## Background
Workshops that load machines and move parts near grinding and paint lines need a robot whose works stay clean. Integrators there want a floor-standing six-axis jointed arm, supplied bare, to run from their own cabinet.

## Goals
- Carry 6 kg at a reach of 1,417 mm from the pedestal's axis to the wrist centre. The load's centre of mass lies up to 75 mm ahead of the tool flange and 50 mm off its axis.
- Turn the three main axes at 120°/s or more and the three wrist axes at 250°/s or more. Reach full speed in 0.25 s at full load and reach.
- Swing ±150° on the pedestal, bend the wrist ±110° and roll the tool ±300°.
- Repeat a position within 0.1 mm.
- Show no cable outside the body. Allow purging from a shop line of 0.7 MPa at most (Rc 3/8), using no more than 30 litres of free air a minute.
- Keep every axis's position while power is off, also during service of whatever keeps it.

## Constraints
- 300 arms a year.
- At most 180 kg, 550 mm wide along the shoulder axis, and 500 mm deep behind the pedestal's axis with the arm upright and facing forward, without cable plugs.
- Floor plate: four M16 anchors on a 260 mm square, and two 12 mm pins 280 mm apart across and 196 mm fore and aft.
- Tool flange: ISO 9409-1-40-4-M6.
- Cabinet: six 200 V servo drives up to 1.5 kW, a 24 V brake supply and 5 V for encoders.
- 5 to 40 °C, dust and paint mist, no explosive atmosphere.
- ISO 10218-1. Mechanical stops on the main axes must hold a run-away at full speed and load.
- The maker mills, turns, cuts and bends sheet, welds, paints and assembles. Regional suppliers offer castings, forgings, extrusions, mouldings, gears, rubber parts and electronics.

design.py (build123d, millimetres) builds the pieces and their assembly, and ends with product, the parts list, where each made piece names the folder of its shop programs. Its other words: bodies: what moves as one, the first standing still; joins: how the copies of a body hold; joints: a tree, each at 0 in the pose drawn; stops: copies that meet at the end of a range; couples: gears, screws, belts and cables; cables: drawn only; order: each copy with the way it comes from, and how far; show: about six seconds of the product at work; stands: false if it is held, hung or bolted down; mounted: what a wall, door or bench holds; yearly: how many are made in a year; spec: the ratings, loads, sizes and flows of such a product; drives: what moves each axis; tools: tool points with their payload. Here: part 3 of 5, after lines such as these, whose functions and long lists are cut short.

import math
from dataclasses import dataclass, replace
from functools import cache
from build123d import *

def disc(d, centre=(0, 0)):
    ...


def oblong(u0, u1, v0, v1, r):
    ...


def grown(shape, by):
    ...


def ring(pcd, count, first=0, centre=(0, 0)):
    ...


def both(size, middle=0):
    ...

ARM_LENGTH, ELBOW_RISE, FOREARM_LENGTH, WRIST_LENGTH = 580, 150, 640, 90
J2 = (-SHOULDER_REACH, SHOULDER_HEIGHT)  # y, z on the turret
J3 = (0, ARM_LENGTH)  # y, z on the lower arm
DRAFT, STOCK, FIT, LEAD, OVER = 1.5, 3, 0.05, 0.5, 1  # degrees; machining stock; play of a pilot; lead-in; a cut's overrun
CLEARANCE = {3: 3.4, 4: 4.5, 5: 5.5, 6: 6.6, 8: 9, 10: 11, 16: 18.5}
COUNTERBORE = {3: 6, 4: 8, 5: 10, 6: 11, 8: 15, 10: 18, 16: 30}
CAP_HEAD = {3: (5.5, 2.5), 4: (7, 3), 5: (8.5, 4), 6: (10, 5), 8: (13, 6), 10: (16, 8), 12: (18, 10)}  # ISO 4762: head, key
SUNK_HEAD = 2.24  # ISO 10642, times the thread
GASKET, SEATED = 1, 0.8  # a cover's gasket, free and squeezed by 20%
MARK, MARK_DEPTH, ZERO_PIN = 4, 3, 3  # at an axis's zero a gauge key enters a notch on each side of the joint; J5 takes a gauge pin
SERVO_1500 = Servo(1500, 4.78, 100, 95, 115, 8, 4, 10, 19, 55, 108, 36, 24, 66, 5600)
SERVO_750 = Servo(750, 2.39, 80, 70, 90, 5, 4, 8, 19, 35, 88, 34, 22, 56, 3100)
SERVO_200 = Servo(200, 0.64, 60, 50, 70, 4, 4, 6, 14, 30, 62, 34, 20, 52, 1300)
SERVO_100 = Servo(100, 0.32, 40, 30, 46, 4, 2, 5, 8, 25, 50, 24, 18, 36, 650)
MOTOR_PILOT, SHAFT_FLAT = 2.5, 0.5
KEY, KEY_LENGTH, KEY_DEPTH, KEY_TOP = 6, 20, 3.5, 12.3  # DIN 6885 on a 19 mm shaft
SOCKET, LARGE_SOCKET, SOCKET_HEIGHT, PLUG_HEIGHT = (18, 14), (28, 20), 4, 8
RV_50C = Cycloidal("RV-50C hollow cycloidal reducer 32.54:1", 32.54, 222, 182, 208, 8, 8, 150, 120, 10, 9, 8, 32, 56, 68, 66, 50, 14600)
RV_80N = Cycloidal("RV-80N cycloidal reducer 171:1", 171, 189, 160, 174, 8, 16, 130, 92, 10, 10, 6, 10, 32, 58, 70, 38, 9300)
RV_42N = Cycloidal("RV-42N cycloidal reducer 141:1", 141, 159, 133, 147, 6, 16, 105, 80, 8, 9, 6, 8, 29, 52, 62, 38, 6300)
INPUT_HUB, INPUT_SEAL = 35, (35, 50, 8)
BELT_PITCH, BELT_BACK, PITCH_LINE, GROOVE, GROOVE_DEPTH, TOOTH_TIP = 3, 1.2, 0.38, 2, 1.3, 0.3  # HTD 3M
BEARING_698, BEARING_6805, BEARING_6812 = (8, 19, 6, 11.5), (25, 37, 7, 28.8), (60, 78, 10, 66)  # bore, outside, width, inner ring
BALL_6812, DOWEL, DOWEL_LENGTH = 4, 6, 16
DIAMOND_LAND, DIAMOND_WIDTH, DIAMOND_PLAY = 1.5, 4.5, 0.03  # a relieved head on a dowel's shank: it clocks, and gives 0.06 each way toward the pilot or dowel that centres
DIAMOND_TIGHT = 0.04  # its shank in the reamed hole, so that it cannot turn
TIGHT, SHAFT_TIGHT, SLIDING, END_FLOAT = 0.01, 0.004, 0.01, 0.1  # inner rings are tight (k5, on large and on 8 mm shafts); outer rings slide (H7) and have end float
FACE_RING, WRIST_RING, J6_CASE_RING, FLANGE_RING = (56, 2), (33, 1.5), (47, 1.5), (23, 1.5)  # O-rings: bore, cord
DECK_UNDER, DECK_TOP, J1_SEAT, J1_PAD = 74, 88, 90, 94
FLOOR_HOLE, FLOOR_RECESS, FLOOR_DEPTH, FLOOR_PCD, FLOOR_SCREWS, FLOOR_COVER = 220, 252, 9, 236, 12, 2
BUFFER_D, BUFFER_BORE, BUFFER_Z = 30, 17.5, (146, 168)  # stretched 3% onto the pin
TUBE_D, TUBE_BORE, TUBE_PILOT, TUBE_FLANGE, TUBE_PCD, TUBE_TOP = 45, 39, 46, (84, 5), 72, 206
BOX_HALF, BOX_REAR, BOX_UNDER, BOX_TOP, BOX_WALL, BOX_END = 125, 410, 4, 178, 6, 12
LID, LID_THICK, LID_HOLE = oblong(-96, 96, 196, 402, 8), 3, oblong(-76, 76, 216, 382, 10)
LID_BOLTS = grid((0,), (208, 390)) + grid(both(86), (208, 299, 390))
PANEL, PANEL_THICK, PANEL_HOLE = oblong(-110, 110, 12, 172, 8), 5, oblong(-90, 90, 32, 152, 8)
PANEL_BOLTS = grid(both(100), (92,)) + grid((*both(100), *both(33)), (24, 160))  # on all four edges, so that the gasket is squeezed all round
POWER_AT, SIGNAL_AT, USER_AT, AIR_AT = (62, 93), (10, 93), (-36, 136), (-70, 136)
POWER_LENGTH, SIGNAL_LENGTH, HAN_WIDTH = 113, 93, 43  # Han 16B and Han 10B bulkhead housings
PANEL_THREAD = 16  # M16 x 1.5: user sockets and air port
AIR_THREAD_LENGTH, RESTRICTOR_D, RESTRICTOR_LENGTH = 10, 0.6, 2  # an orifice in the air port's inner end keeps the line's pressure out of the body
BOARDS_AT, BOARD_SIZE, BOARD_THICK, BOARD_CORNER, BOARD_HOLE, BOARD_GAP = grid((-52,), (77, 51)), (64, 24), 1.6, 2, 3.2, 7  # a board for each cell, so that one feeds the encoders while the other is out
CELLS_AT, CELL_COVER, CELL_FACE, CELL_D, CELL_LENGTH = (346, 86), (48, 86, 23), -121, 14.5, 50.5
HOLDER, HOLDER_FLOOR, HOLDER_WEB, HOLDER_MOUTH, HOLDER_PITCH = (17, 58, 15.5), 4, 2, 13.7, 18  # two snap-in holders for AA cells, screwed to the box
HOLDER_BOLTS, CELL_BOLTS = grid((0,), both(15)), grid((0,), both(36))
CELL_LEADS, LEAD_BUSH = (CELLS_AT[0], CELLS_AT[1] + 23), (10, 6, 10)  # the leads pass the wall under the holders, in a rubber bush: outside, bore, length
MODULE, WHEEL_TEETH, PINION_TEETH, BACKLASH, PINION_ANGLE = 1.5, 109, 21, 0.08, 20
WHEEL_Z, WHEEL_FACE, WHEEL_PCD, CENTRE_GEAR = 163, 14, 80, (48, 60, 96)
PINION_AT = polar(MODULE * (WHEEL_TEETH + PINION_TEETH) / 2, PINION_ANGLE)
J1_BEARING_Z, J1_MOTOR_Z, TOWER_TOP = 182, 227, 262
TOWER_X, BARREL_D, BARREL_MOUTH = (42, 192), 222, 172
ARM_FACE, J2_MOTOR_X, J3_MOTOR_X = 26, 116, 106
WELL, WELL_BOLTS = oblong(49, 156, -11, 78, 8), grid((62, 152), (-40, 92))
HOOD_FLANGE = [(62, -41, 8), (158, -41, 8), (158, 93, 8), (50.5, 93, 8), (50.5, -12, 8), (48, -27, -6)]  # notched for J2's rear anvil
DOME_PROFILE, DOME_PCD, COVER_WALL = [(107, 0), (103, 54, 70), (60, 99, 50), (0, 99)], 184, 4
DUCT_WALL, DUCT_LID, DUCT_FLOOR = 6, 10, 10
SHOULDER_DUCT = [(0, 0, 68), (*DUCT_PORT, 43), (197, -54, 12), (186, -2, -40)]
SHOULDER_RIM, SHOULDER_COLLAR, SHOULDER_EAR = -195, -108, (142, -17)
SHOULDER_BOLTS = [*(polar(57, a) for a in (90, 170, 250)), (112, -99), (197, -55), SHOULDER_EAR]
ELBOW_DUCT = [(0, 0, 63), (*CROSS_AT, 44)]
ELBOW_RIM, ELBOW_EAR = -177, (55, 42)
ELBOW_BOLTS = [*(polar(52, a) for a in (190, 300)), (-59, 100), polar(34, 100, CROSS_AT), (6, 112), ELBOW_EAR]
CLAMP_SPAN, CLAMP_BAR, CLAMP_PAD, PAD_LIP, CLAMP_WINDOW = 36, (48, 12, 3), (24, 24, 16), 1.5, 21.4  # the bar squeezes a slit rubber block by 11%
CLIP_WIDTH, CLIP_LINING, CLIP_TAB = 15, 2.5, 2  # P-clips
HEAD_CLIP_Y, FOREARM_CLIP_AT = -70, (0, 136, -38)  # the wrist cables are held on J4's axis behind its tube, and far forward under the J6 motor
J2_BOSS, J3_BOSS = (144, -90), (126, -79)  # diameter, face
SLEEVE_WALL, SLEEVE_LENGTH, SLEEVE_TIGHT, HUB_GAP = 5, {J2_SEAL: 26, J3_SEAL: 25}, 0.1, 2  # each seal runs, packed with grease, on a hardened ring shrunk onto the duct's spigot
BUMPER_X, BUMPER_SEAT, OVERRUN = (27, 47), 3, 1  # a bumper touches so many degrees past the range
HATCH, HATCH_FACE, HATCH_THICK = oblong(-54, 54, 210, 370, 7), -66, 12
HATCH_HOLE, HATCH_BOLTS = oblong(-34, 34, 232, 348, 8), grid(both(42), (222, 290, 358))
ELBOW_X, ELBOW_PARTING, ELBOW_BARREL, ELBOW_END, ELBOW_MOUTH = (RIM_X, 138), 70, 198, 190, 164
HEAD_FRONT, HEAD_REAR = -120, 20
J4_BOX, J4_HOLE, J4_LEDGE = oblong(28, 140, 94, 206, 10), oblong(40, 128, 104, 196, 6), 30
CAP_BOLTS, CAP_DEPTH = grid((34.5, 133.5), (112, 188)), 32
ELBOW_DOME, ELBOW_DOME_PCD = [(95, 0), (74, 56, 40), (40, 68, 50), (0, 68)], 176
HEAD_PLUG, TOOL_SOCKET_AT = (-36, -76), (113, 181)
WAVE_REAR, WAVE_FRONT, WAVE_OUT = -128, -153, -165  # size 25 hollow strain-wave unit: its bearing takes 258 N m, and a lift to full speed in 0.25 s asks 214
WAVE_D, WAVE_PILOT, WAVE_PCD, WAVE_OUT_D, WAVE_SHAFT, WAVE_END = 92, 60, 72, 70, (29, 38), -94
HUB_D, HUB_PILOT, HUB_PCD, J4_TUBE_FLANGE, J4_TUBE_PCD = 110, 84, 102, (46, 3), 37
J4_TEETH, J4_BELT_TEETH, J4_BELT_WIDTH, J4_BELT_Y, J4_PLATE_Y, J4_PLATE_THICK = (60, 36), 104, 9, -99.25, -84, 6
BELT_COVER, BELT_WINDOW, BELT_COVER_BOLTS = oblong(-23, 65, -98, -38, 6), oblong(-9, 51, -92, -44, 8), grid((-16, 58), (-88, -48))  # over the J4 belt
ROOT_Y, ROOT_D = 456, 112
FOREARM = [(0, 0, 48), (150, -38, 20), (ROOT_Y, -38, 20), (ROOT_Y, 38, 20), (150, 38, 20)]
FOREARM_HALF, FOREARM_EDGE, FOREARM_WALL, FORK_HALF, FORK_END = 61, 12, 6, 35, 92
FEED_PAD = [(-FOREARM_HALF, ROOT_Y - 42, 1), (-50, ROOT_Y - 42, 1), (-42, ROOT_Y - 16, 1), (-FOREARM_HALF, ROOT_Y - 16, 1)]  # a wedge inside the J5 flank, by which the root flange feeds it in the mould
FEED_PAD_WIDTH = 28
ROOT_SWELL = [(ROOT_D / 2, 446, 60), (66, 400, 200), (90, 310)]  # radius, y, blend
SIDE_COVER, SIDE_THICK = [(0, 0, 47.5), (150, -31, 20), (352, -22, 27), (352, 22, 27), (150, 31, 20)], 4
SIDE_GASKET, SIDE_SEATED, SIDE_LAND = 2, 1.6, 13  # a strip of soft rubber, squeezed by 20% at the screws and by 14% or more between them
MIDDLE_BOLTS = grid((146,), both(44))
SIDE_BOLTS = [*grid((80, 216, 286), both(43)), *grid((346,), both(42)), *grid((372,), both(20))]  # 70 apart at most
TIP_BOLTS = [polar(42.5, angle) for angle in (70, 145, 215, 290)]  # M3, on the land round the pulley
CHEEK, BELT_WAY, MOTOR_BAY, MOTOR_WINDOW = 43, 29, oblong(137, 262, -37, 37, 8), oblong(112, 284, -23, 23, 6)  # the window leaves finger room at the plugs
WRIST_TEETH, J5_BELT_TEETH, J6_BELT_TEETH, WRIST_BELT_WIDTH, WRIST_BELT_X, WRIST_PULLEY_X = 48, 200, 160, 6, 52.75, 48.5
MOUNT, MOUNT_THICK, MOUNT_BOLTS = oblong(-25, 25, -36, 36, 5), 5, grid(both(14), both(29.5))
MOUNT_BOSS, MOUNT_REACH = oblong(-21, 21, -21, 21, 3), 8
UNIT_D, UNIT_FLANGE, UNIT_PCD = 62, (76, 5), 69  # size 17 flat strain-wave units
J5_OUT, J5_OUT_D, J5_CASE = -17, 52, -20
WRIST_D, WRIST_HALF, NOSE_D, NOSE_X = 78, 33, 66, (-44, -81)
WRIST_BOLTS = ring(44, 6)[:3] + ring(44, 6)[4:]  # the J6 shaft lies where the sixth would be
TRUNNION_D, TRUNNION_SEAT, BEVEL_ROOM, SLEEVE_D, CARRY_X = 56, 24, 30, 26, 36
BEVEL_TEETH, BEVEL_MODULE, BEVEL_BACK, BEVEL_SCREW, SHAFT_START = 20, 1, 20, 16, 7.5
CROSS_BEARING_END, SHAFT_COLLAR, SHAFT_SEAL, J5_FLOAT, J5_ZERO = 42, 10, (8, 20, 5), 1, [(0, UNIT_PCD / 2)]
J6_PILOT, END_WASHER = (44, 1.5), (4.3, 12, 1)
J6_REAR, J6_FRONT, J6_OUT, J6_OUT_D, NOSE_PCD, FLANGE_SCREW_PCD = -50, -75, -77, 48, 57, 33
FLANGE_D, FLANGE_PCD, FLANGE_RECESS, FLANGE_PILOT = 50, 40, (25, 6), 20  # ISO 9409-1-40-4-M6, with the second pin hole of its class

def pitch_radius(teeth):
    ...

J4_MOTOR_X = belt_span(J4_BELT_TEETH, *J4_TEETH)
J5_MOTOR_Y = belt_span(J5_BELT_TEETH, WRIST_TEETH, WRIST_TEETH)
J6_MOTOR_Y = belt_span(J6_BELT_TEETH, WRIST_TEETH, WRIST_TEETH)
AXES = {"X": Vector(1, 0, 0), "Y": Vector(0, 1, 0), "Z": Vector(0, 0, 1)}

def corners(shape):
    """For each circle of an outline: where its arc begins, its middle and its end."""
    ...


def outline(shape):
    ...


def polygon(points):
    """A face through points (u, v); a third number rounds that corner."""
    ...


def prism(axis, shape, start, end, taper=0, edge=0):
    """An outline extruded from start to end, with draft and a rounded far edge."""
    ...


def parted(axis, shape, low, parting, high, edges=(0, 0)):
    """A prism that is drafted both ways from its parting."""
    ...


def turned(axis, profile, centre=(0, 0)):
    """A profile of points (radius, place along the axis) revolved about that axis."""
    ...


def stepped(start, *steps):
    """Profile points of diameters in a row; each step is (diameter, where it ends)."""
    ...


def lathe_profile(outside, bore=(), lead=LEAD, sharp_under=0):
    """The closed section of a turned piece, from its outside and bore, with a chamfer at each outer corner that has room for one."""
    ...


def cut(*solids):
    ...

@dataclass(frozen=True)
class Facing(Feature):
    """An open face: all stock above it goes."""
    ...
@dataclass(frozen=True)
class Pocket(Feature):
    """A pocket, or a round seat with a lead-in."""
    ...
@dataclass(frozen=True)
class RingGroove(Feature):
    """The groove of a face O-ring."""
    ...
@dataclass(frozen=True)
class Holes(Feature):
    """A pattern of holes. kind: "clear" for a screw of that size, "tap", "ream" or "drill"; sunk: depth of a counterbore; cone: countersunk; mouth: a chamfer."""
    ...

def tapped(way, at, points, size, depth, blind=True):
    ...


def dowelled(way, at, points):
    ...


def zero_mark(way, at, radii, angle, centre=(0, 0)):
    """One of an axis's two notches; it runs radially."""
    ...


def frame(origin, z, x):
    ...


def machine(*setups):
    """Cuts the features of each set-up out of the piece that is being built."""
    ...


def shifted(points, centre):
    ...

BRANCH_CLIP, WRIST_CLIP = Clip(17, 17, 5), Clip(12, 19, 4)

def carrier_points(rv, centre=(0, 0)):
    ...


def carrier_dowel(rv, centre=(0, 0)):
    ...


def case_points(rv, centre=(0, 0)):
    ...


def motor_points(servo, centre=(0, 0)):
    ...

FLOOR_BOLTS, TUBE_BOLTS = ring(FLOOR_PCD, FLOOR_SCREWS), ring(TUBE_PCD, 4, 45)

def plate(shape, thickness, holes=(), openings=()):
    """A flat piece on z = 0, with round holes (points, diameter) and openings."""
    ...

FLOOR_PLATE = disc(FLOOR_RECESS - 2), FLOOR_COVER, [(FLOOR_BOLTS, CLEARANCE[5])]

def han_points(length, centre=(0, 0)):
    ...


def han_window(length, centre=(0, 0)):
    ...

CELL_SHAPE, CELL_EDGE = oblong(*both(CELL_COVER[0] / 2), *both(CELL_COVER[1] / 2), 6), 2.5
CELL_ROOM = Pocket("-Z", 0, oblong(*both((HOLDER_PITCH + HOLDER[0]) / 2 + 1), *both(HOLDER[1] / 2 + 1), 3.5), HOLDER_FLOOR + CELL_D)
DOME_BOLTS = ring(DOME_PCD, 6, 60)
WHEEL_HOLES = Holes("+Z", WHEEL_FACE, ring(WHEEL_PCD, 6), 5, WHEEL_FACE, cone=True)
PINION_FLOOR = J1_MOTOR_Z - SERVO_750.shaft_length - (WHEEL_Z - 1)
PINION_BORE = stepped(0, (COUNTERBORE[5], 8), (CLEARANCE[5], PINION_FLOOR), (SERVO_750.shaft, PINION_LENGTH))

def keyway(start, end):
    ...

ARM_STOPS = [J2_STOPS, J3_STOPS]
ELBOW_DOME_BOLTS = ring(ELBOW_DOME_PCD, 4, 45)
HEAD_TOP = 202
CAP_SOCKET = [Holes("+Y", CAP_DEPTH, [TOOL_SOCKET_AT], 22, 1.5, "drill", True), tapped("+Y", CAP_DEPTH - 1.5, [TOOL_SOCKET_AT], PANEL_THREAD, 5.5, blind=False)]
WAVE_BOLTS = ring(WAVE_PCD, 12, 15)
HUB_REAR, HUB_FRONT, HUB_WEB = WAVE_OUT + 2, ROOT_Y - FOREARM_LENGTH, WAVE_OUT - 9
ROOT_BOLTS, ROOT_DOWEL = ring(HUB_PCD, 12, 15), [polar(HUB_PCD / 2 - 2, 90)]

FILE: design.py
@dataclass(frozen=True)
class Pulley:
    """An HTD 3M pulley along z: flange and teeth, with the hub before or after them. The two of a belt have their flanges on opposite sides."""
    teeth: int
    bore: int
    hub: int
    hub_length: float
    face: float
    screw: int
    flange: float = 1.5
    hub_first: bool = True

    @property
    def radius(self):
        return round(pitch_radius(self.teeth) - PITCH_LINE, 2)

    @property
    def length(self):
        return self.hub_length + self.flange + self.face

    @property
    def teeth_end(self):
        return self.length if self.hub_first else self.flange + self.face

    @property
    def profile(self):
        rim = [(2 * round(self.radius + 3), self.teeth_end - self.face), (2 * self.radius, self.teeth_end)]
        steps = [(self.hub, self.hub_length), *rim] if self.hub_first else [*rim, (self.hub, self.length)]
        return lathe_profile(stepped(0, *steps), stepped(0, (self.bore, self.length)), 0.3)

    @property
    def set_screws(self):
        """Two threads through the hub: one onto the shaft's flat, one square to it."""
        z = self.hub_length / 2 + (0 if self.hub_first else self.teeth_end)
        return [tapped(way, self.hub / 2, [(0, z)], self.screw, (self.hub - self.bore) / 2, blind=False) for way in ("+X", "+Y")]

    @property
    def groove(self):
        """The radii at which a groove's round floor and the round tips beside it have their centres."""
        return self.radius - GROOVE_DEPTH + GROOVE / 2, self.radius - 0.8 * TOOTH_TIP


J4_PULLEY = Pulley(J4_TEETH[0], WAVE_SHAFT[1], 50, 8.5, 9.5, 4)
J4_MOTOR_PULLEY = Pulley(J4_TEETH[1], SERVO_200.shaft, 28, 8.5, 9.5, 4)
WRIST_PULLEY = Pulley(WRIST_TEETH, SERVO_100.shaft, 20, 5, 6.5, 3, 1, False)


def make_pulley(pulley):
    (floor, tip), side = pulley.groove, GROOVE / 2 + TOOTH_TIP
    mouth = [(tip + 2 * TOOTH_TIP + 0.1, v, TOOTH_TIP) for v in both(side - TOOTH_TIP / 2)]
    groove = prism("Z", [(floor, 0, GROOVE / 2), (tip, -side, -TOOTH_TIP), *mouth, (tip, side, -TOOTH_TIP)], pulley.teeth_end - pulley.face, pulley.teeth_end)
    with BuildPart() as part:
        add(turned("Z", pulley.profile))
        cut(*(Rot(0, 0, 360 * k / pulley.teeth) * groove for k in range(pulley.teeth)))
        machine(pulley.set_screws)
    return part.part


def make_j4_pulley():
    return make_pulley(J4_PULLEY)


def make_j4_motor_pulley():
    return make_pulley(J4_MOTOR_PULLEY)


def make_wrist_pulley():
    return make_pulley(WRIST_PULLEY)


# ================================================================ Forearm and wrist (origin: the wrist's centre)
UNIT_BOLTS, NOSE_BOLTS = ring(UNIT_PCD, 8, 22.5), ring(NOSE_PCD, 8, 22.5)
SIDE_POCKETS = [disc(UNIT_FLANGE[0] + 1), [(0, 0, BELT_WAY), (340, 0, BELT_WAY)], MOTOR_BAY]


def forearm_side(side, motor_y):
    """One flank: the cover's face, the belt's pocket, the cheek's bore and the motor mount's threads."""
    way = "+X" if side > 0 else "-X"
    return [
        Facing(way, side * FOREARM_HALF, oblong(-55, ROOT_Y, -62, 62, 5)),
        *(Pocket(way, side * FOREARM_HALF, shape, FOREARM_HALF - CHEEK) for shape in SIDE_POCKETS),
        Pocket(way, side * CHEEK, disc(UNIT_D), CHEEK - FORK_HALF + OVER, LEAD),
        tapped(way, side * CHEEK, UNIT_BOLTS, 3, CHEEK - FORK_HALF, blind=False),
        tapped(way, side * CHEEK, shifted(MOUNT_BOLTS, (motor_y, 0)), 4, CHEEK - FORK_HALF, blind=False),
        tapped(way, side * FOREARM_HALF, SIDE_BOLTS + MIDDLE_BOLTS, 4, 8.5),
        tapped(way, side * FOREARM_HALF, TIP_BOLTS, 3, 8),
    ]


FOREARM_CLIP_TAP = tapped("-X", WRIST_CLIP.radius, [(FOREARM_CLIP_AT[1], FOREARM_CLIP_AT[2] + WRIST_CLIP.reach)], WRIST_CLIP.screw, 12, blind=False)  # in a rib on the floor
FOREARM_J5_SIDE = forearm_side(-1, J5_MOTOR_Y)
FOREARM_J6_SIDE = [*forearm_side(1, J6_MOTOR_Y), Holes("+X", CHEEK, J5_ZERO, ZERO_PIN, CHEEK - FORK_HALF, "ream")]
FOREARM_ROOT = [Facing("+Y", ROOT_Y, disc(ROOT_D + 4)), Pocket("+Y", ROOT_Y, disc(HUB_PILOT), 5, LEAD), tapped("+Y", ROOT_Y, ROOT_BOLTS, 4, 11), dowelled("+Y", ROOT_Y, ROOT_DOWEL),
                zero_mark("+Y", ROOT_Y, both(2, ROOT_D / 2), 0)]


def forearm_body(wall=0):
    """The forearm's outside, round at its root and square further on; with wall, the room in it."""
    half, end = FOREARM_HALF + STOCK - 2.5 * wall, ROOT_Y + STOCK - 3.5 * wall
    swell = [(r - wall, *rest) for r, *rest in ROOT_SWELL if rest[0] < end]
    with BuildPart() as body:
        add(parted("X", grown(FOREARM, -wall), -half, 0, half, (FOREARM_EDGE - wall,) * 2))
        add(turned("Y", [(0, end), (ROOT_D / 2 - wall, end), *swell, (swell[-1][0], -ROOT_D), (0, -ROOT_D)]), mode=Mode.INTERSECT)
    return body.part


@cache
def forearm_skin():
    """The cheeks are filled out to the covers' outline, for the gaskets' land."""
    half = FOREARM_HALF + STOCK
    with BuildPart() as skin:
        add(forearm_body())
        add(parted("X", grown([*SIDE_COVER[:2], SIDE_COVER[-1]], 2), -half, 0, half))
    return skin.part


@cache
def forearm_casting():
    bay_end, far = MOTOR_BAY[1][0] + 18, ROOT_D
    with BuildPart() as room:
        add(forearm_body(FOREARM_WALL))
        cut(prism("Y", disc(2 * far), -far, FORK_END + FOREARM_WALL + 1))
        for side in (-1, 1):
            cut(prism("X", oblong(0, bay_end, -far, far, 1), side * FORK_HALF, side * far))
            for shape in SIDE_POCKETS:
                add(prism("X", grown(shape, -2), side * (FOREARM_HALF + STOCK), side * (CHEEK + STOCK), 2 * DRAFT))
        add(prism("X", oblong(ROOT_Y - 80, ROOT_Y - 42, -20, 20, 8), *both(FOREARM_HALF - FOREARM_WALL)))
        add(prism("X", MOTOR_WINDOW, *both(CHEEK + 2 * STOCK)))
        add(prism("X", disc(UNIT_D - 2 * STOCK), *both(CHEEK + 2 * STOCK)))
        add(prism("Z", oblong(*both(FORK_HALF), -far, FORK_END, 16), -far, far))
        add(prism("Y", disc(HUB_PILOT - 2 * STOCK), ROOT_Y - 30, ROOT_Y + 2 * STOCK))
        cut(prism("Z", FEED_PAD, *both(FEED_PAD_WIDTH / 2)))
        (y, z), = FOREARM_CLIP_TAP.points
        cut(prism("X", [(y, -far, 6), (y, z, 6)], FOREARM_CLIP_TAP.at, FOREARM_CLIP_TAP.down(FOREARM_CLIP_TAP.depth)))
    with BuildPart() as casting:
        add(forearm_skin())
        cut(room.part)
    return casting.part


def make_forearm():
    with BuildPart() as forearm:
        add(forearm_casting())
        machine(FOREARM_J5_SIDE, FOREARM_J6_SIDE, FOREARM_ROOT, [FOREARM_CLIP_TAP])
    return forearm.part


SIDE_EDGE = 2
SIDE_HOLES, MIDDLE_HOLES = (Holes("+Z", SIDE_THICK, points, 4, SIDE_THICK, cone=True) for points in (SIDE_BOLTS, MIDDLE_BOLTS))
TIP_HOLES = Holes("+Z", SIDE_THICK, TIP_BOLTS, 3, SIDE_THICK, cone=True)


def make_side_cover():
    with BuildPart() as cover:
        add(plate(SIDE_COVER, SIDE_THICK))
        chamfer(cover.faces().sort_by(Axis.Z)[-1].edges(), SIDE_EDGE)
        machine([SIDE_HOLES, MIDDLE_HOLES, TIP_HOLES])
    return cover.part

WRIST_J5_SIDE = [
    Facing("-X", -WRIST_HALF, disc(WRIST_D + 4)),
    Pocket("-X", -WRIST_HALF, disc(UNIT_D + 2), WRIST_HALF + J5_CASE + LEAD),
    Pocket("-X", J5_CASE + LEAD, disc(J5_OUT_D), J5_OUT - J5_CASE - LEAD, LEAD),
    RingGroove("-X", J5_OUT, o_ring=WRIST_RING),
]
WRIST_J6_SIDE = [
    Facing("+X", WRIST_HALF, disc(WRIST_D + 4)),
    Pocket("+X", WRIST_HALF, disc(TRUNNION_D), WRIST_HALF - TRUNNION_SEAT, LEAD),
    Pocket("+X", TRUNNION_SEAT, disc(BEVEL_ROOM), TRUNNION_SEAT + 13),
    Holes("+X", TRUNNION_SEAT, WRIST_BOLTS, 4, TRUNNION_SEAT - J5_OUT),
    RingGroove("+X", TRUNNION_SEAT, o_ring=WRIST_RING),
    Holes("+X", WRIST_HALF, J5_ZERO, ZERO_PIN, 5, "ream", True),
]
WRIST_FRONT = [Facing("-Y", NOSE_X[0], disc(NOSE_D + 4)), Pocket("-Y", NOSE_X[0], disc(SLEEVE_D), 40, LEAD), tapped("-Y", NOSE_X[0], NOSE_BOLTS, 3, 9), RingGroove("-Y", NOSE_X[0], o_ring=WRIST_RING)]
WRIST_PORTS = [tapped(way, at, [(4, 0)], 6, (WRIST_D - BEVEL_ROOM) / 2, blind=False) for way, at in (("+Z", WRIST_D / 2), ("-Z", -WRIST_D / 2))]  # grease in and out


@cache
def wrist_body_casting():
    with BuildPart() as casting:
        add(parted("X", disc(WRIST_D), -WRIST_HALF - STOCK, 0, WRIST_HALF + STOCK))
        add(prism("Y", disc(NOSE_D - 2 * LEAD), 0, NOSE_X[0] - 2 * STOCK))
        fillet(casting.edges(Select.NEW), 3)
        add(parted("X", oblong(NOSE_X[0] - STOCK - 1, WRIST_D, *both(WRIST_D), 2), -WRIST_D, 0, WRIST_D), mode=Mode.INTERSECT)
        cut(prism("X", disc(UNIT_D - 2 * STOCK), -WRIST_HALF - STOCK, J5_CASE - STOCK, 3 * DRAFT, 3))
        cut(prism("X", disc(TRUNNION_D - 2 * STOCK), WRIST_HALF + STOCK, TRUNNION_SEAT + STOCK, 3 * DRAFT, 3))
        cut(prism("X", disc(BEVEL_ROOM - 2 * STOCK), TRUNNION_SEAT + STOCK, 1, 2 * DRAFT, 3))
    return casting.part


def make_wrist_body():
    with BuildPart() as body:
        add(wrist_body_casting())
        machine(WRIST_J5_SIDE, WRIST_J6_SIDE, WRIST_FRONT, WRIST_PORTS)
    return body.part


def cartridge_bore(start, end, mouth, *further):
    """Sliding seats for two 698 bearings that stand from start to end, with a shoulder between them; the second seat runs on to mouth."""
    _, seat, width, _ = BEARING_698
    depth = math.copysign(width + END_FLOAT / 2, end - start)
    return stepped(start, (seat + SLIDING, start + depth), (seat - 3, end - depth), (seat + SLIDING, mouth), *further)


CAP_OUT = CHEEK + UNIT_FLANGE[1]
TRUNNION_BORE = cartridge_bore(BEVEL_BACK, CROSS_BEARING_END, CAP_OUT - SHAFT_SEAL[2], (SHAFT_SEAL[1], CAP_OUT))
TRUNNION_PROFILE = lathe_profile(stepped(BEVEL_BACK, (BEVEL_ROOM - 2, TRUNNION_SEAT), (TRUNNION_D - FIT, WRIST_HALF), (BEARING_6805[0] + 3, CARRY_X), (BEARING_6805[0] + TIGHT, CAP_OUT)), TRUNNION_BORE, 0.3)
TRUNNION_HOLES = Holes("+X", WRIST_HALF, WRIST_BOLTS, 4, WRIST_HALF - TRUNNION_SEAT, sunk=4.5)


def make_trunnion():
    with BuildPart() as trunnion:
        add(turned("X", TRUNNION_PROFILE))
        machine([TRUNNION_HOLES])
    return trunnion.part


BEARING_CAP_PROFILE = lathe_profile(stepped(CARRY_X, (UNIT_D - FIT, CHEEK), (UNIT_FLANGE[0], CAP_OUT)),
                                    stepped(CARRY_X, (BEARING_6805[1] + SLIDING, CARRY_X + BEARING_6805[2] + J5_FLOAT), (BEARING_6805[1] - 4, CAP_OUT)), 0.3)  # J5's floating side
BEARING_CAP_HOLES = Holes("+X", CAP_OUT, UNIT_BOLTS, 3, UNIT_FLANGE[1])
ZERO_PORT = tapped("+X", CAP_OUT, J5_ZERO, 4, UNIT_FLANGE[1], blind=False)  # the gauge pin passes here once the plug is out


def make_bearing_cap():
    with BuildPart() as cap:
        add(turned("X", BEARING_CAP_PROFILE))
        machine([BEARING_CAP_HOLES, ZERO_PORT])
    return cap.part


SLEEVE_BORE = cartridge_bore(-BEVEL_BACK, J6_REAR, J6_REAR - J6_PILOT[1])
SLEEVE_PROFILE = lathe_profile(stepped(-BEVEL_BACK, (SLEEVE_D - FIT, NOSE_X[0]), (UNIT_D - FIT, J6_REAR), (J6_PILOT[0] - SLIDING, J6_REAR - J6_PILOT[1])), SLEEVE_BORE, 0.3)
SLEEVE_HOLES = Holes("-Y", J6_REAR, NOSE_BOLTS, 3, NOSE_X[0] - J6_REAR)


def make_j6_sleeve():
    with BuildPart() as sleeve:
        add(turned("Y", SLEEVE_PROFILE))
        machine([SLEEVE_HOLES])
    return sleeve.part


NOSE_PROFILE = lathe_profile(stepped(NOSE_X[0] - LEAD, (NOSE_D, NOSE_X[1])), stepped(NOSE_X[0] - LEAD, (UNIT_D, J6_FRONT), (FLANGE_D + 0.6, NOSE_X[1])), 0.3)
NOSE_HOLES = Holes("-Y", NOSE_X[1], NOSE_BOLTS, 3, J6_FRONT - NOSE_X[1])
NOSE_MARK = zero_mark("-Y", NOSE_X[1], (FLANGE_D / 2 - 1, NOSE_D / 2 + 1), 90)


def make_nose():
    with BuildPart() as nose:
        add(turned("Y", NOSE_PROFILE))
        machine([NOSE_HOLES, NOSE_MARK])
    return nose.part


SHAFT_D, SLIP = BEARING_698[0], 0.02
GENERATOR_END = -J6_REAR + 12
CROSS_SHAFT_END, J6_SHAFT_END = WRIST_PULLEY_X + WRIST_PULLEY.length, GENERATOR_END - LEAD
GENERATOR_TAP = tapped("+Z", J6_SHAFT_END, [(0, 0)], 4, 8)  # its screw clamps the wave generator and the bearing's inner ring against the collar


def shaft_flats(end):
    """A flat at each end, for the set screw or the D-bore there."""
    return [Pocket("+X", SHAFT_D / 2 + 0.2, oblong(*both(SHAFT_D), *span, 4), SHAFT_FLAT + 0.2) for span in ((SHAFT_START - 6, BEVEL_BACK - 1), (end - 9, end + 6))]


def shaft_steps(bearing_end, end):
    """Its two bearings are pressed up to a collar; a slip fit where gear, seal and pulley sit."""
    width, seat = BEARING_698[2], SHAFT_D + SHAFT_TIGHT
    return stepped(SHAFT_START, (SHAFT_D - SLIP, BEVEL_BACK), (seat, BEVEL_BACK + width), (SHAFT_COLLAR, bearing_end - width), (seat, bearing_end), (SHAFT_D - SLIP, end))


def make_shaft(bearing_end, end, *features):
    with BuildPart() as shaft:
        add(turned("Z", lathe_profile(shaft_steps(bearing_end, end), lead=0.4)))
        machine(shaft_flats(end), features)
    return shaft.part


def make_cross_shaft():
    return make_shaft(CROSS_BEARING_END, CROSS_SHAFT_END)


def make_j6_shaft():
    return make_shaft(-J6_REAR, J6_SHAFT_END, GENERATOR_TAP)


FLANGE_BOLTS = ring(FLANGE_SCREW_PCD, 8, 22.5)
FLANGE_PROFILE = lathe_profile(stepped(J6_OUT + 2, (FLANGE_PILOT - FIT, J6_OUT), (FLANGE_D, -WRIST_LENGTH)),
                               [(0, J6_OUT + 2), (0, FLANGE_RECESS[1] - WRIST_LENGTH), *stepped(FLANGE_RECESS[1] - WRIST_LENGTH, (FLANGE_RECESS[0], -WRIST_LENGTH))])
FLANGE_HOLES = Holes("-Y", -WRIST_LENGTH, FLANGE_BOLTS, 3, WRIST_LENGTH + J6_OUT, sunk=3.5)
FLANGE_FACE = [FLANGE_HOLES, tapped("-Y", -WRIST_LENGTH, ring(FLANGE_PCD, 4, 45), 6, WRIST_LENGTH + J6_OUT, blind=False), Holes("-Y", -WRIST_LENGTH, ring(FLANGE_PCD, 2), 6, 9, "ream", True),
               zero_mark("-Y", -WRIST_LENGTH, (FLANGE_D / 2 - 1, FLANGE_D / 2 + 2), 90)]


def make_tool_flange():
    with BuildPart() as flange:
        add(turned("Y", FLANGE_PROFILE))
        machine(FLANGE_FACE)
    return flange.part


# ================================================================ Belt cover and gaskets
BELT_COVER_PLATE = BELT_COVER, LID_THICK, [(BELT_COVER_BOLTS, CLEARANCE[4])]


def make_belt_cover():
    return plate(*BELT_COVER_PLATE)


def gasket(outlines, openings, bolts, size, land=0):
    """A cover's joint face in sheet rubber; land: the bosses round screws that stand in the opening."""
    with BuildPart() as part:
        with BuildSketch():
            for shape in outlines:
                add(outline(shape))
            for shape in openings:
                add(outline(shape), mode=Mode.SUBTRACT)
            with Locations(bolts):
                if land:
                    Circle(land / 2)
                Circle(CLEARANCE[size] / 2, mode=Mode.SUBTRACT)
        extrude(amount=GASKET)
    return part.part


def make_floor_gasket():
    return gasket([FLOOR_PLATE[0]], [disc(FLOOR_HOLE + 2)], FLOOR_BOLTS, 5)


def make_box_lid_gasket():
    return gasket([LID], [LID_HOLE], LID_BOLTS, 5)


def make_connector_gasket():
    return gasket([PANEL], [PANEL_HOLE], PANEL_BOLTS, 5)


def make_battery_gasket():
    return gasket([CELL_SHAPE], [CELL_ROOM.shape], CELL_BOLTS, 4)


def make_hood_gasket():
    return gasket([HOOD_FLANGE], [WELL], WELL_BOLTS, 5)


def make_shoulder_dome_gasket():
    return gasket([disc(2 * DOME_PROFILE[0][0])], [disc(BARREL_MOUTH)], DOME_BOLTS, 5)


def make_shoulder_lid_gasket():
    return gasket([SHOULDER_DUCT, disc(18, SHOULDER_EAR)], [grown(SHOULDER_DUCT, -DUCT_WALL)], SHOULDER_BOLTS, 4, 16)


def make_arm_panel_gasket():
    return gasket([grown(HATCH, -1)], [HATCH_HOLE], HATCH_BOLTS, 4)


def make_elbow_lid_gasket():
    return gasket([ELBOW_DUCT, disc(18, ELBOW_EAR)], [grown(ELBOW_DUCT, -2 * DUCT_WALL)], ELBOW_BOLTS, 4, 16)


def make_elbow_dome_gasket():
    return gasket([disc(2 * ELBOW_DOME[0][0])], [disc(ELBOW_MOUTH)], ELBOW_DOME_BOLTS, 5)


def make_elbow_cap_gasket():
    return gasket([J4_BOX], [J4_HOLE], CAP_BOLTS, 4)


def make_belt_cover_gasket():
    return gasket([BELT_COVER], [BELT_WINDOW], BELT_COVER_BOLTS, 4)


def make_side_gasket():
    holes = [(pattern.points, pattern.d) for pattern in (SIDE_HOLES, MIDDLE_HOLES, TIP_HOLES)]
    return plate(SIDE_COVER, SIDE_GASKET, holes, [SIDE_POCKETS[0], SIDE_POCKETS[1], grown(SIDE_COVER, -SIDE_LAND)])


# ================================================================ Bought parts, to their catalogue sizes
RUN = 0.1  # play between the parts of a bought unit


def sleeve(axis, start, outside, bore=(), features=()):
    """A round part from its outside and inside steps, with its holes."""
    with BuildPart() as part:
        add(turned(axis, lathe_profile(stepped(start, *outside), stepped(start, *bore) if bore else (), 0)))
        machine(features)
    return part.part


def hexagon(across_flats):
    return polygon(ring(across_flats / math.cos(math.radians(30)), 6))


def block(x, y, z):
    return prism("Z", polygon([(x[0], y[0]), (x[1], y[0]), (x[1], y[1]), (x[0], y[1])]), *z)


@cache
def make_screw(standard, size, length):
    """The origin lies where the head bears, or on top of a countersunk or set screw."""
    head, key = CAP_HEAD[size]
    r, tip = size / 2, min(0.12 * size, 0.6)
    top, key, socket, crown = {
        "ISO4762": (size, key, 0.55 * size, [(head / 2, 0), (head / 2, 0.9 * size), (0.45 * head, size)]),
        "ISO7380": (0.55 * size, 0.6 * size, 0.35 * size, [(0.95 * size, 0), (0.95 * size, 0.1 * size), (0.78 * size, 0.35 * size), (0.42 * size, 0.55 * size)]),
        "ISO10642": (0, 0.62 * size, 0.44 * size, [(SUNK_HEAD * r, 0)]),
        "ISO4026": (0, size / 2, 0.45 * size, []),
    }[standard]
    neck = (r, r - SUNK_HEAD * r) if standard == "ISO10642" else (r, 0)
    with BuildPart() as screw:
        add(turned("Z", [(0, -length), (r - tip, -length), (r, tip - length), neck, *crown, (0, top)]))
        cut(prism("Z", hexagon(key), top - socket, top))
    return screw.part


def make_dowel():
    return turned("Z", lathe_profile(stepped(0, (DOWEL, DOWEL_LENGTH)), lead=0.6))


def make_diamond_pin():
    """Its shank is pressed in; its head bears on two lands, which look along y."""
    neck = DOWEL_LENGTH / 2
    with BuildPart() as pin:
        add(turned("Z", lathe_profile(stepped(0, (DOWEL + DIAMOND_TIGHT, neck), (DOWEL - DIAMOND_PLAY, DOWEL_LENGTH)), lead=0.6)))
        for side in (-1, 1):
            flank = [(DIAMOND_LAND / 2, -DOWEL / 2), (DOWEL, -DOWEL / 2), (DOWEL, DOWEL / 2), (DIAMOND_LAND / 2, DOWEL / 2), (DIAMOND_WIDTH / 2, 0)]
            cut(prism("Z", polygon([(side * x, side * y) for x, y in flank]), neck, DOWEL_LENGTH))
    return pin.part


def make_key():
    return prism("X", [(0, z, KEY / 2) for z in (KEY / 2, KEY_LENGTH - KEY / 2)], 0, KEY)


def make_inner_ring(bearing, ball=0):
    """ball: the diameter of its balls, if their row is drawn."""
    bore, _, width, split = bearing
    with BuildPart() as inner:
        add(turned("Z", lathe_profile(stepped(0, (split, width)), stepped(0, (bore, width)), 0.3)))
        if ball:
            with Locations((0, 0, width / 2)):
                Torus(split / 2, ball / 2)
    return inner.part


def make_outer_ring(bearing, ball=0):
    _, outside, width, split = bearing
    with BuildPart() as outer:
        add(turned("Z", lathe_profile(stepped(0, (outside, width)), stepped(0, (split + RUN, width)), 0.3)))
        if ball:
            with Locations((0, 0, width / 2)):
                Torus(split / 2, (ball + RUN) / 2, mode=Mode.SUBTRACT)
    return outer.part


def make_lip_seal(seal):
    shaft, seat, width = (seal[0] - SLIP) / 2, seal[1] / 2, seal[2]
    return turned("Z", [(seat, 0), (seat, width), (seat - 1.5, width), (seat - 1.5, 1.5), (shaft + 3, 1.5), (shaft + 2.2, width - 1), (shaft, width - 1.5), (shaft, width - 2.5), (shaft + 1.5, 0)])


def make_wear_sleeve(seal):
    length = SLEEVE_LENGTH[seal]
    return turned("Z", lathe_profile(stepped(0, (seal[0], length)), stepped(0, (seal[0] - 2 * SLEEVE_WALL, length)), 1))


def o_ring_bore(rv):
    return rv.pilot - 3


def make_o_ring(bore, cord=2):
    with BuildPart() as seal:
        Torus((bore + cord) / 2, cord / 2)
    return seal.part


# Servo motors: the flange's face is z = 0, the shaft points to -z, the sockets stand on +y.
def sockets(servo):
    """Where the power and the encoder socket stand: (y, z)."""
    return (servo.frame / 2, servo.stator - 12), (servo.encoder_d / 2, servo.stator + servo.brake + servo.encoder / 2)


def power_socket(servo):
    return LARGE_SOCKET if servo is SERVO_1500 else SOCKET


def plug_tongue(size, play=0):
    """Keyed by one bevelled corner."""
    u, v = size[0] / 2 - 3 + play, size[1] / 2 - 3 + play
    return polygon([(-u, -v), (u, -v), (u, v - 3), (u - 3, v), (-u, v)])


def add_socket(y, z, size=SOCKET):
    add(block(both(size[0] / 2), (y - 3, y + SOCKET_HEIGHT), both(size[1] / 2, z)))
    cut(Pos(0, y, z) * prism("Y", plug_tongue(size), 0, SOCKET_HEIGHT))


def make_plug(size=SOCKET):
    with BuildPart() as plug:
        add(prism("Y", plug_tongue(size, 2 * TIGHT), 0, SOCKET_HEIGHT))
        add(prism("Y", oblong(*both(size[0] / 2), *both(size[1] / 2), 2), SOCKET_HEIGHT, SOCKET_HEIGHT + PLUG_HEIGHT))
    return plug.part


def motor_holes(servo):
    return Holes("+Z", servo.flange, motor_points(servo), servo.screw, servo.flange)


def motor_bearings(servo):
    """Outside diameter, width, and where each of the two lies."""
    width = round(servo.frame / 8)
    return round(0.45 * servo.frame), width, (2, servo.stator - width - 2)


def make_stator(servo):
    half, (seat, width, (front, rear)) = servo.frame / 2, motor_bearings(servo)
    relief = CAP_HEAD[servo.screw][0] / 2 + 1
    with BuildPart() as stator:
        add(prism("Z", oblong(-half, half, -half, half, 0.08 * servo.frame), 0, servo.stator))
        add(prism("Z", disc(servo.pilot - FIT), -MOTOR_PILOT, 0))
        for u, v in ring(servo.pcd, 4, 45):
            cut(prism("Z", oblong(*both(half, u + math.copysign(half - relief, u)), *both(half, v + math.copysign(half - relief, v)), relief), servo.flange, servo.stator))
        steps = (servo.shaft + 1, front), (seat, front + width), (0.55 * servo.frame, rear), (seat, rear + width), (servo.shaft + 1, servo.stator)
        cut(sleeve("Z", -MOTOR_PILOT, steps))
        add_socket(*sockets(servo)[0], power_socket(servo))
        machine([motor_holes(servo)])
    return stator.part


def make_motor_bearing(servo):
    seat, width, _ = motor_bearings(servo)
    return sleeve("Z", 0, [(seat, width)], [(servo.shaft + RUN, width)])


def shaft_thread(servo):
    return tapped("-Z", -servo.shaft_length, [(0, 0)], 5, 12)


def key_place(servo):
    return Pos(servo.shaft / 2 - KEY_DEPTH, 0, KEY - servo.shaft_length)


def make_rotor(servo):
    _, width, (front, rear) = motor_bearings(servo)
    steps = (servo.shaft, front + width + LEAD), (0.55 * servo.frame - 1, rear - LEAD), (servo.shaft, servo.stator + servo.brake + servo.encoder / 2)
    with BuildPart() as rotor:
        add(sleeve("Z", -servo.shaft_length, steps))
        if servo.shaft == SERVO_750.shaft:
            cut(key_place(servo) * make_key())
            machine([shaft_thread(servo)])
        else:
            cut(block((servo.shaft / 2 - SHAFT_FLAT, servo.shaft), both(servo.shaft), (-servo.shaft_length, -MOTOR_PILOT - 2)))
    return rotor.part


def make_brake(servo):
    end = servo.stator + servo.brake
    return sleeve("Z", servo.stator, [(servo.frame - 3, end)], [(servo.shaft + 1, end)])


def make_encoder(servo):
    start = servo.stator + servo.brake
    with BuildPart() as encoder:
        add(prism("Z", disc(servo.encoder_d), start, start + servo.encoder, edge=1.5))
        cut(prism("Z", disc(servo.shaft + 1), start, start + servo.encoder / 2 + 1))
        add_socket(*sockets(servo)[1])
    return encoder.part


# RV reducers: the output face is z = 0, the motor's side is +z.
MAIN_BEARING = (8, 10)  # section and width


def case_holes(rv):
    return Holes("-Z", rv.flange_from, case_points(rv), rv.case_screw, rv.flange_to - rv.flange_from)


def carrier_threads(rv):
    return tapped("-Z", 0, carrier_points(rv), rv.carrier_screw, 2.2 * rv.carrier_screw)


def o_ring_z(rv):
    return rv.flange_to + 6


def main_bearings(rv):
    return rv.case_from + 4, rv.case_to - 6 - MAIN_BEARING[1]


def make_rv_case(rv):
    pilot, (low, high) = rv.pilot - FIT, both(1.4, o_ring_z(rv))
    steps = (pilot, rv.flange_from), (rv.outer, rv.flange_to), (pilot, low), (o_ring_bore(rv), high), (pilot, rv.case_to)
    return sleeve("Z", rv.case_from, steps, [(rv.carrier + RUN, rv.case_to)], [case_holes(rv)])


def make_main_bearing(rv):
    return sleeve("Z", 0, [(rv.carrier + RUN, MAIN_BEARING[1])], [(rv.carrier - 2 * MAIN_BEARING[0] + RUN, MAIN_BEARING[1])])


def make_rv_carrier(rv):
    steps = [step for z in main_bearings(rv) for step in ((rv.carrier - FIT, z - FIT), (rv.carrier - 2 * MAIN_BEARING[0], z + MAIN_BEARING[1] + FIT))]
    bore = [(rv.hollow, CENTRE_GEAR_FOOT), (CENTRE_GEAR_D + RUN, rv.length)] if rv is RV_50C else [(rv.hollow, rv.length)]
    return sleeve("Z", 0, [*steps, (rv.carrier - FIT, rv.length)], bore, [carrier_threads(rv), dowelled("-Z", 0, carrier_dowel(rv))])


CENTRE_GEAR_FOOT, CENTRE_GEAR_D = 40, 66
CENTRE_GEAR_THREADS = tapped("+Z", WHEEL_Z - J1_SEAT, WHEEL_HOLES.points, 5, 6, blind=False)


def make_centre_gear():
    bore, seat, flange = CENTRE_GEAR
    top = J1_BEARING_Z + BEARING_6812[2] - J1_SEAT
    steps = (CENTRE_GEAR_D, WHEEL_Z - J1_SEAT - 6), (flange, WHEEL_Z - J1_SEAT), (seat - FIT, J1_BEARING_Z - J1_SEAT), (seat + TIGHT, top)
    return sleeve("Z", CENTRE_GEAR_FOOT + FIT, steps, [(bore, top)], [CENTRE_GEAR_THREADS])


END_SCREW_GRIP = PINION_FLOOR - PINION_BORE[1][1]


def make_input_gear(servo, reach):
    """On the motor's shaft, in the motor's coordinates; its teeth, at the far end, are left plain."""
    tip, top = -servo.shaft_length, -MOTOR_PILOT - LEAD
    with BuildPart() as gear:
        add(sleeve("Z", -reach, [(24, 14 - reach), (18, tip - 4), (INPUT_HUB, top)], [(COUNTERBORE[5], tip - END_SCREW_GRIP), (CLEARANCE[5], tip), (servo.shaft, top)]))
        cut(keyway(tip + 5, top))
    return gear.part


# Strain-wave units, each in the coordinates of its place: case, crossed-roller bearing, output with flexspline, wave generator.
J4_CASE_THREADS, J4_OUT_HOLES = tapped("+Y", WAVE_REAR, WAVE_BOLTS, 4, 10), Holes("+Y", WAVE_FRONT - RUN, ROOT_BOLTS, 4, WAVE_FRONT - HUB_REAR)
J5_CASE_HOLES, J5_OUT_THREADS = Holes("-X", -CAP_OUT, UNIT_BOLTS, 3, UNIT_FLANGE[1]), tapped("+X", J5_OUT, WRIST_BOLTS, 4, 11)
J6_OUT_THREADS = tapped("-Y", J6_OUT, FLANGE_BOLTS, 3, 8)
J6_CASE_GROOVE, J6_OUT_GROOVE = RingGroove("+Y", J6_REAR, o_ring=J6_CASE_RING), RingGroove("-Y", J6_OUT, o_ring=FLANGE_RING)


def with_flat(part, flat):
    with BuildPart() as flatted:
        add(part)
        cut(flat)
    return flatted.part


def make_j4_unit():
    roller, (bore, shaft) = WAVE_FRONT + 9, WAVE_SHAFT
    return (
        sleeve("Y", WAVE_REAR + 8, [(WAVE_PILOT - FIT, WAVE_REAR), (WAVE_D, WAVE_FRONT)], [(shaft + RUN, roller + 6), (66, roller), (88, WAVE_FRONT)], [J4_CASE_THREADS]),
        sleeve("Y", roller, [(88, WAVE_FRONT)], [(76 + RUN, WAVE_FRONT)]),
        sleeve("Y", roller - RUN, [(76, WAVE_FRONT - RUN), (HUB_D, HUB_REAR), (WAVE_OUT_D - FIT, WAVE_OUT)], [(62 + RUN, WAVE_FRONT + 1), (bore + 1, WAVE_OUT)], [J4_OUT_HOLES]),
        with_flat(sleeve("Y", WAVE_END, [(shaft, roller + 6 - RUN), (62, WAVE_FRONT + 1 + RUN)], [(bore, WAVE_FRONT + 1 + RUN)]), block(both(shaft), (WAVE_REAR + 14, WAVE_END), (shaft / 2 - SHAFT_FLAT, shaft))),
    )


def make_j5_unit():
    roller, end = J5_CASE - 8, -WRIST_PULLEY_X - WRIST_PULLEY.length
    return (
        sleeve("X", -CAP_OUT, [(UNIT_FLANGE[0], -CHEEK), (UNIT_D - FIT, J5_CASE)], [(SHAFT_D + RUN, 2 - CHEEK), (44, roller), (57, J5_CASE)], [J5_CASE_HOLES]),
        sleeve("X", roller, [(57, J5_CASE)], [(J5_OUT_D + RUN, J5_CASE)]),
        sleeve("X", 3 - CHEEK, [(43, roller + RUN), (J5_OUT_D - FIT, J5_OUT)], [(38 + RUN, roller - 2), (12, J5_OUT)], [J5_OUT_THREADS]),
        with_flat(sleeve("X", end, [(SHAFT_D, 2 - CHEEK + RUN), (38, roller - 2 - RUN)]), block((end, -WRIST_PULLEY_X), (SHAFT_D / 2 - SHAFT_FLAT, SHAFT_D), both(SHAFT_D))),
    )


def make_j6_unit():
    roller = J6_FRONT + 9
    with BuildPart() as generator:
        add(sleeve("Y", J6_REAR, [(11, J6_REAR - 3), (38, -GENERATOR_END)], [(SHAFT_D, -GENERATOR_END)]))
        add(block((SHAFT_D / 2 - SHAFT_FLAT, SHAFT_D), (-GENERATOR_END, 8 - GENERATOR_END), both(SHAFT_D / 2)))
    return (
        sleeve("Y", J6_REAR, [(UNIT_D - FIT, J6_FRONT)], [(J6_PILOT[0], roller), (51, J6_FRONT)], [replace(SLEEVE_HOLES, at=J6_FRONT, depth=J6_REAR - J6_FRONT), J6_CASE_GROOVE]),
        sleeve("Y", roller, [(51, J6_FRONT)], [(J6_OUT_D + RUN, J6_FRONT)]),
        sleeve("Y", J6_REAR - 2, [(43, roller - RUN), (J6_OUT_D, J6_OUT)], [(38 + RUN, roller + 3), (END_WASHER[1] + 2, J6_OUT + 2.5), (FLANGE_PILOT, J6_OUT)], [J6_OUT_THREADS, J6_OUT_GROOVE]),
        generator.part,
    )


BEVEL_HUB = 16
BEVEL_THREAD = tapped("+X", BEVEL_HUB / 2, [(0, BEVEL_SCREW)], 3, (BEVEL_HUB - SHAFT_D) / 2, blind=False)


def make_bevel_gear(first_gap):
    """A mitre gear about z, the apex of its cones at the origin."""
    m, slant = BEVEL_MODULE, Rot(0, 45, 0)
    cone, inner = m * BEVEL_TEETH / math.sqrt(2), 0.7
    on_back = lambda rise, share=1: (share * (cone + rise) / math.sqrt(2), share * (cone - rise) / math.sqrt(2))
    flank = [(-1.25 * m, 0.55 * m), (0, 0.86 * m), (1.3 * m, 1.52 * m)]  # height over the pitch cone, half the gap
    section = lambda share: Wire.make_polygon([(share * rise, share * side * half, share * cone) for side, points in ((1, flank), (-1, flank[::-1])) for rise, half in points])
    gap = slant * Solid.make_loft([section(0.6), section(1.05)], ruled=True)
    heel, toe = on_back(-2 * m), on_back(-2 * m, inner)
    with BuildPart() as gear:
        add(turned("Z", [(SHAFT_D / 2, toe[1]), toe, on_back(m, inner), on_back(m), heel, (BEVEL_HUB / 2, heel[1]), (BEVEL_HUB / 2, BEVEL_BACK - LEAD), (5.5, BEVEL_BACK - LEAD), (5.5, BEVEL_BACK), (SHAFT_D / 2, BEVEL_BACK)]))
        cut(*(Rot(0, 0, first_gap + 360 * k / BEVEL_TEETH) * gap for k in range(BEVEL_TEETH)))
        machine([BEVEL_THREAD])
    return gear.part


def make_belt(large, small, span, width):
    """Round pulleys at the origin and at x = span; its teeth are drawn on the free runs."""
    inside = [(0, 0, large.radius), (span, 0, small.radius)]
    (top, _, bottom), (far_bottom, _, far_top) = corners(inside)
    with BuildPart() as belt:
        with BuildSketch():
            add(outline(grown(inside, BELT_BACK)))
            add(outline(inside), mode=Mode.SUBTRACT)
            for start, end in ((Vector(top), Vector(far_top)), (Vector(bottom), Vector(far_bottom))):
                run = end - start
                with Locations([start + run.normalized() * s for s in range(4 * BELT_PITCH, int(run.length) - 3 * BELT_PITCH, BELT_PITCH)]):
                    Circle(0.45 * GROOVE)
        extrude(amount=width / 2, both=True)
    return belt.part


def han_holes(length):
    return Holes("+Z", 5, han_points(length), 4, 5)


def make_han_housing(length):
    """A Han B bulkhead housing with its insert and two locking levers, on a panel's face z = 0."""
    body = oblong(*both(HAN_WIDTH / 2 - 2), *both(length / 2 - 10), 4)
    with BuildPart() as housing:
        add(prism("Z", oblong(*both(HAN_WIDTH / 2), *both(length / 2), 4), 0, 5))
        add(prism("Z", body, 5, 28))
        add(prism("Z", grown(han_window(length), -0.5), -PANEL_THICK - 10, 0))
        for y in both(length / 2 - 22):
            add(prism("X", [(y, 16, 5), (y * 1.25, 24, 3)], *both(HAN_WIDTH / 2 + 1)))
        cut(prism("Z", grown(body, -2.5), 18, 28))
        with Locations(Plane.XY.offset(18)):
            with GridLocations(7, 7, 4, int(length / 7) - 5):
                Hole(1.5, 5)
        machine([han_holes(length)])
    return housing.part


def make_fitting(thread, length, hexagon_size, head, bore, bore_from):
    """A socket or air fitting that screws in until its hexagon meets z = 0."""
    with BuildPart() as fitting:
        add(sleeve("Z", -length, [(thread, 0)]))
        add(prism("Z", hexagon(hexagon_size), 0, 5))
        add(sleeve("Z", 5, head))
        cut(prism("Z", disc(bore), bore_from, head[-1][1]))
    return fitting.part


def make_user_socket():
    return make_fitting(PANEL_THREAD, 10, 18, [(14, 14)], 10, 6)


def make_air_port():
    with BuildPart() as port:
        add(make_fitting(PANEL_THREAD, AIR_THREAD_LENGTH, 22, [(21, 18)], 10, RESTRICTOR_LENGTH - AIR_THREAD_LENGTH))
        cut(prism("Z", disc(16.7), 7, 18))  # Rc 3/8
        cut(prism("Z", disc(RESTRICTOR_D), -AIR_THREAD_LENGTH, 0))
    return port.part


def make_vent():
    with BuildPart() as vent:
        add(make_fitting(12, 10, 17, [(15, 18), (27, 25)], 5, -10))
        add(prism("Z", disc(27), 22, 25))
        cut(prism("Y", disc(4, (0, 14)), 0, 10))
    return vent.part


def make_cell():
    return sleeve("Z", 0, [(CELL_D, CELL_LENGTH)])


HOLDER_HOLES = Holes("+Z", HOLDER_WEB, HOLDER_BOLTS, 3, HOLDER_WEB, cone=True)  # the heads lie in wells, clear of the cell


def make_cell_holder():
    """The cell snaps past the lips of its trough, between a contact at each end; these are left plain"""
    width, length, height = HOLDER
    with BuildPart() as holder:
        add(prism("Z", oblong(*both(width / 2), *both(length / 2), 2), 0, height))
        cut(prism("Y", disc(CELL_D, (0, HOLDER_FLOOR + CELL_D / 2)), *both(CELL_LENGTH / 2)))
        cut(block(both(HOLDER_MOUTH / 2), both(CELL_LENGTH / 2), (HOLDER_FLOOR + CELL_D / 2, height)))
        cut(block(both(width), both(8), (HOLDER_FLOOR + 4, height)))
        cut(*(prism("Z", disc(7, point), HOLDER_WEB, height) for point in HOLDER_BOLTS))
        machine([HOLDER_HOLES])
    return holder.part


def make_lead_bush():
    outside, bore, length = LEAD_BUSH
    return sleeve("Z", 0, [(outside + 0.4, length)], [(bore, length)])


def make_clamp_pad(bore):
    """A rubber block that opens at a slit to take the bundle; its lips straddle the bar. It has its free size here; saddle and bar press into it."""
    width, height, length = CLAMP_PAD
    with BuildPart() as pad:
        add(block(both(width / 2), both(length / 2), (-height / 2, height / 2 + PAD_LIP)))
        cut(block(both(width), both(CLAMP_BAR[1] / 2), (height / 2, height)))
        cut(prism("Y", disc(bore), *both(length)), block((0, width), both(length), both(RUN)))
    return pad.part


def make_cable_clip(clip):
    """A P-clip about x, its lining squeezed onto the bundle."""
    with BuildPart() as part:
        add(prism("X", disc(2 * clip.radius), *both(CLIP_WIDTH / 2)))
        add(block(both(CLIP_WIDTH / 2), (-clip.reach - 6, 0), (-clip.radius, clip.hole.at)))
        cut(prism("X", disc(clip.bundle), *both(CLIP_WIDTH)))
        machine([clip.hole])
    return part.part


def make_buffer():
    length = BUFFER_Z[1] - BUFFER_Z[0]
    return sleeve("Z", 0, [(BUFFER_D, length)], [(BUFFER_BORE, length)])


def make_bumper(stops):
    with BuildPart() as bumper:
        add(block(both((BUMPER_X[1] - BUMPER_X[0]) / 2), both(stops.length / 2), (0, stops.thick)))
        machine([stops.holes])
    return bumper.part


def make_end_washer():
    bore, outside, thick = END_WASHER
    return sleeve("Z", 0, [(outside, thick)], [(bore, thick)])

def make_spacer():
    return sleeve("Z", 0, [(6, BOARD_GAP)], [(3.2, BOARD_GAP)])


def make_earth_lug():
    return plate([(0, 0, 4.5), (12, 0, 2)], 1, [([(0, 0)], 5.3)])


# ================================================================ Where things stand
X, Y, Z = AXES.values()
FLOOR = Location()
ARM = Pos(0, *J2)
ELBOW = ARM * Pos(0, *J3)
NECK = ELBOW * Pos(0, 0, ELBOW_RISE)
WRIST = NECK * Pos(0, -FOREARM_LENGTH, 0)
ON_X = frame((0, 0, 0), X, Y)

PANEL_AT = frame((0, BOX_REAR + SEATED + PANEL_THICK, 0), -Y, X)
BOARDS = [PANEL_AT * Pos(*place, PANEL_THICK + BOARD_GAP) for place in BOARDS_AT]
CELL_SEAT = frame((CELL_FACE, *CELLS_AT), -X, -Y)
CELL_COVER_AT, HOLDERS = CELL_SEAT * Pos(0, 0, SEATED), [CELL_SEAT * Pos(u, 0, 0) for u in both(HOLDER_PITCH / 2)]
POWER_SOCKET, SIGNAL_SOCKET, USER_SOCKET, AIR_SOCKET = (frame((x, BOX_REAR + SEATED + PANEL_THICK, z), Y, X) for x, z in (POWER_AT, SIGNAL_AT, USER_AT, AIR_AT))
HOOD_AT, TUBE_AT = Pos(0, 0, TOWER_TOP + SEATED), Pos(0, 0, DECK_UNDER)
TUBE_BUSHES = [Pos(0, 0, TUBE_TOP), frame((0, 0, DECK_UNDER - TUBE_FLANGE[1]), -Z, X)]
FLOOR_COVER_AT, BOX_LID_AT, BELT_COVER_AT = Pos(0, 0, FLOOR_DEPTH - SEATED - FLOOR_COVER), Pos(0, 0, BOX_TOP + SEATED), ELBOW * Pos(0, 0, HEAD_TOP + SEATED)
DOME_AT, SHOULDER_LID_AT, ARM_PANEL_AT = (ARM * Pos(x, 0, 0) for x in (TOWER_X[1] + SEATED, SHOULDER_RIM - SEATED, HATCH_FACE - SEATED))
ELBOW_DOME_AT, ELBOW_LID_AT, CAP_AT = ELBOW * Pos(ELBOW_END + SEATED, 0, 0), ELBOW * Pos(ELBOW_RIM - SEATED, 0, 0), ELBOW * Pos(0, HEAD_REAR + SEATED, 0)
SHOULDER_SEAL_AT, ELBOW_SEAL_AT = ARM * Pos(J2_BOSS[1], 0, 0) * ON_X, ELBOW * Pos(J3_BOSS[1], 0, 0) * ON_X
J2_BUMPERS, J3_BUMPERS = ([ARM * place for place in stops.places] for stops in ARM_STOPS)
TOOL_SOCKET = CAP_AT * CAP_SOCKET[1].place(TOOL_SOCKET_AT)

REDUCERS = {1: Pos(0, 0, J1_SEAT), 2: ARM * Pos(ARM_FACE, 0, 0) * ON_X, 3: ELBOW * Pos(ARM_FACE, 0, 0) * ON_X}
RVS = {1: RV_50C, 2: RV_80N, 3: RV_42N}
MESHED = Rot(0, 0, PINION_ANGLE)
WHEEL_AT = Pos(0, 0, WHEEL_Z) * MESHED
MOTORS = {
    1: frame((*PINION_AT, J1_MOTOR_Z), Z, -Y),
    2: ARM * frame((J2_MOTOR_X, 0, 0), X, -Z),
    3: ELBOW * frame((J3_MOTOR_X, 0, 0), X, Y),
    4: NECK * frame((J4_MOTOR_X, J4_PLATE_Y + J4_PLATE_THICK, 0), Y, -Z),
    5: WRIST * frame((MOUNT_REACH - CHEEK, J5_MOTOR_Y, 0), X, -Z),
    6: WRIST * frame((CHEEK - MOUNT_REACH, J6_MOTOR_Y, 0), -X, -Z),  # its plugs look forward, those of J5 back
}
SERVOS = {1: SERVO_750, 2: SERVO_1500, 3: SERVO_750, 4: SERVO_200, 5: SERVO_100, 6: SERVO_100}
ROTORS = {**MOTORS, 1: Pos(*PINION_AT, J1_MOTOR_Z) * MESHED}
PINION_PLACE = Pos(*PINION_AT, WHEEL_Z - 1) * MESHED
J4_PLATE_AT = NECK * frame((J4_MOTOR_X, J4_PLATE_Y + J4_PLATE_THICK, 0), -Y, X)
J5_MOUNT_AT, J6_MOUNT_AT = WRIST * frame((-CHEEK, J5_MOTOR_Y, 0), -X, Y), WRIST * frame((CHEEK, J6_MOTOR_Y, 0), X, Y)
J4_PULLEY_AT = NECK * frame((0, WAVE_REAR + 14, 0), Y, Z)
J4_MOTOR_PULLEY_AT = MOTORS[4] * Pos(0, 0, -J4_PLATE_THICK - LEAD) * Rot(180, 0, 0)
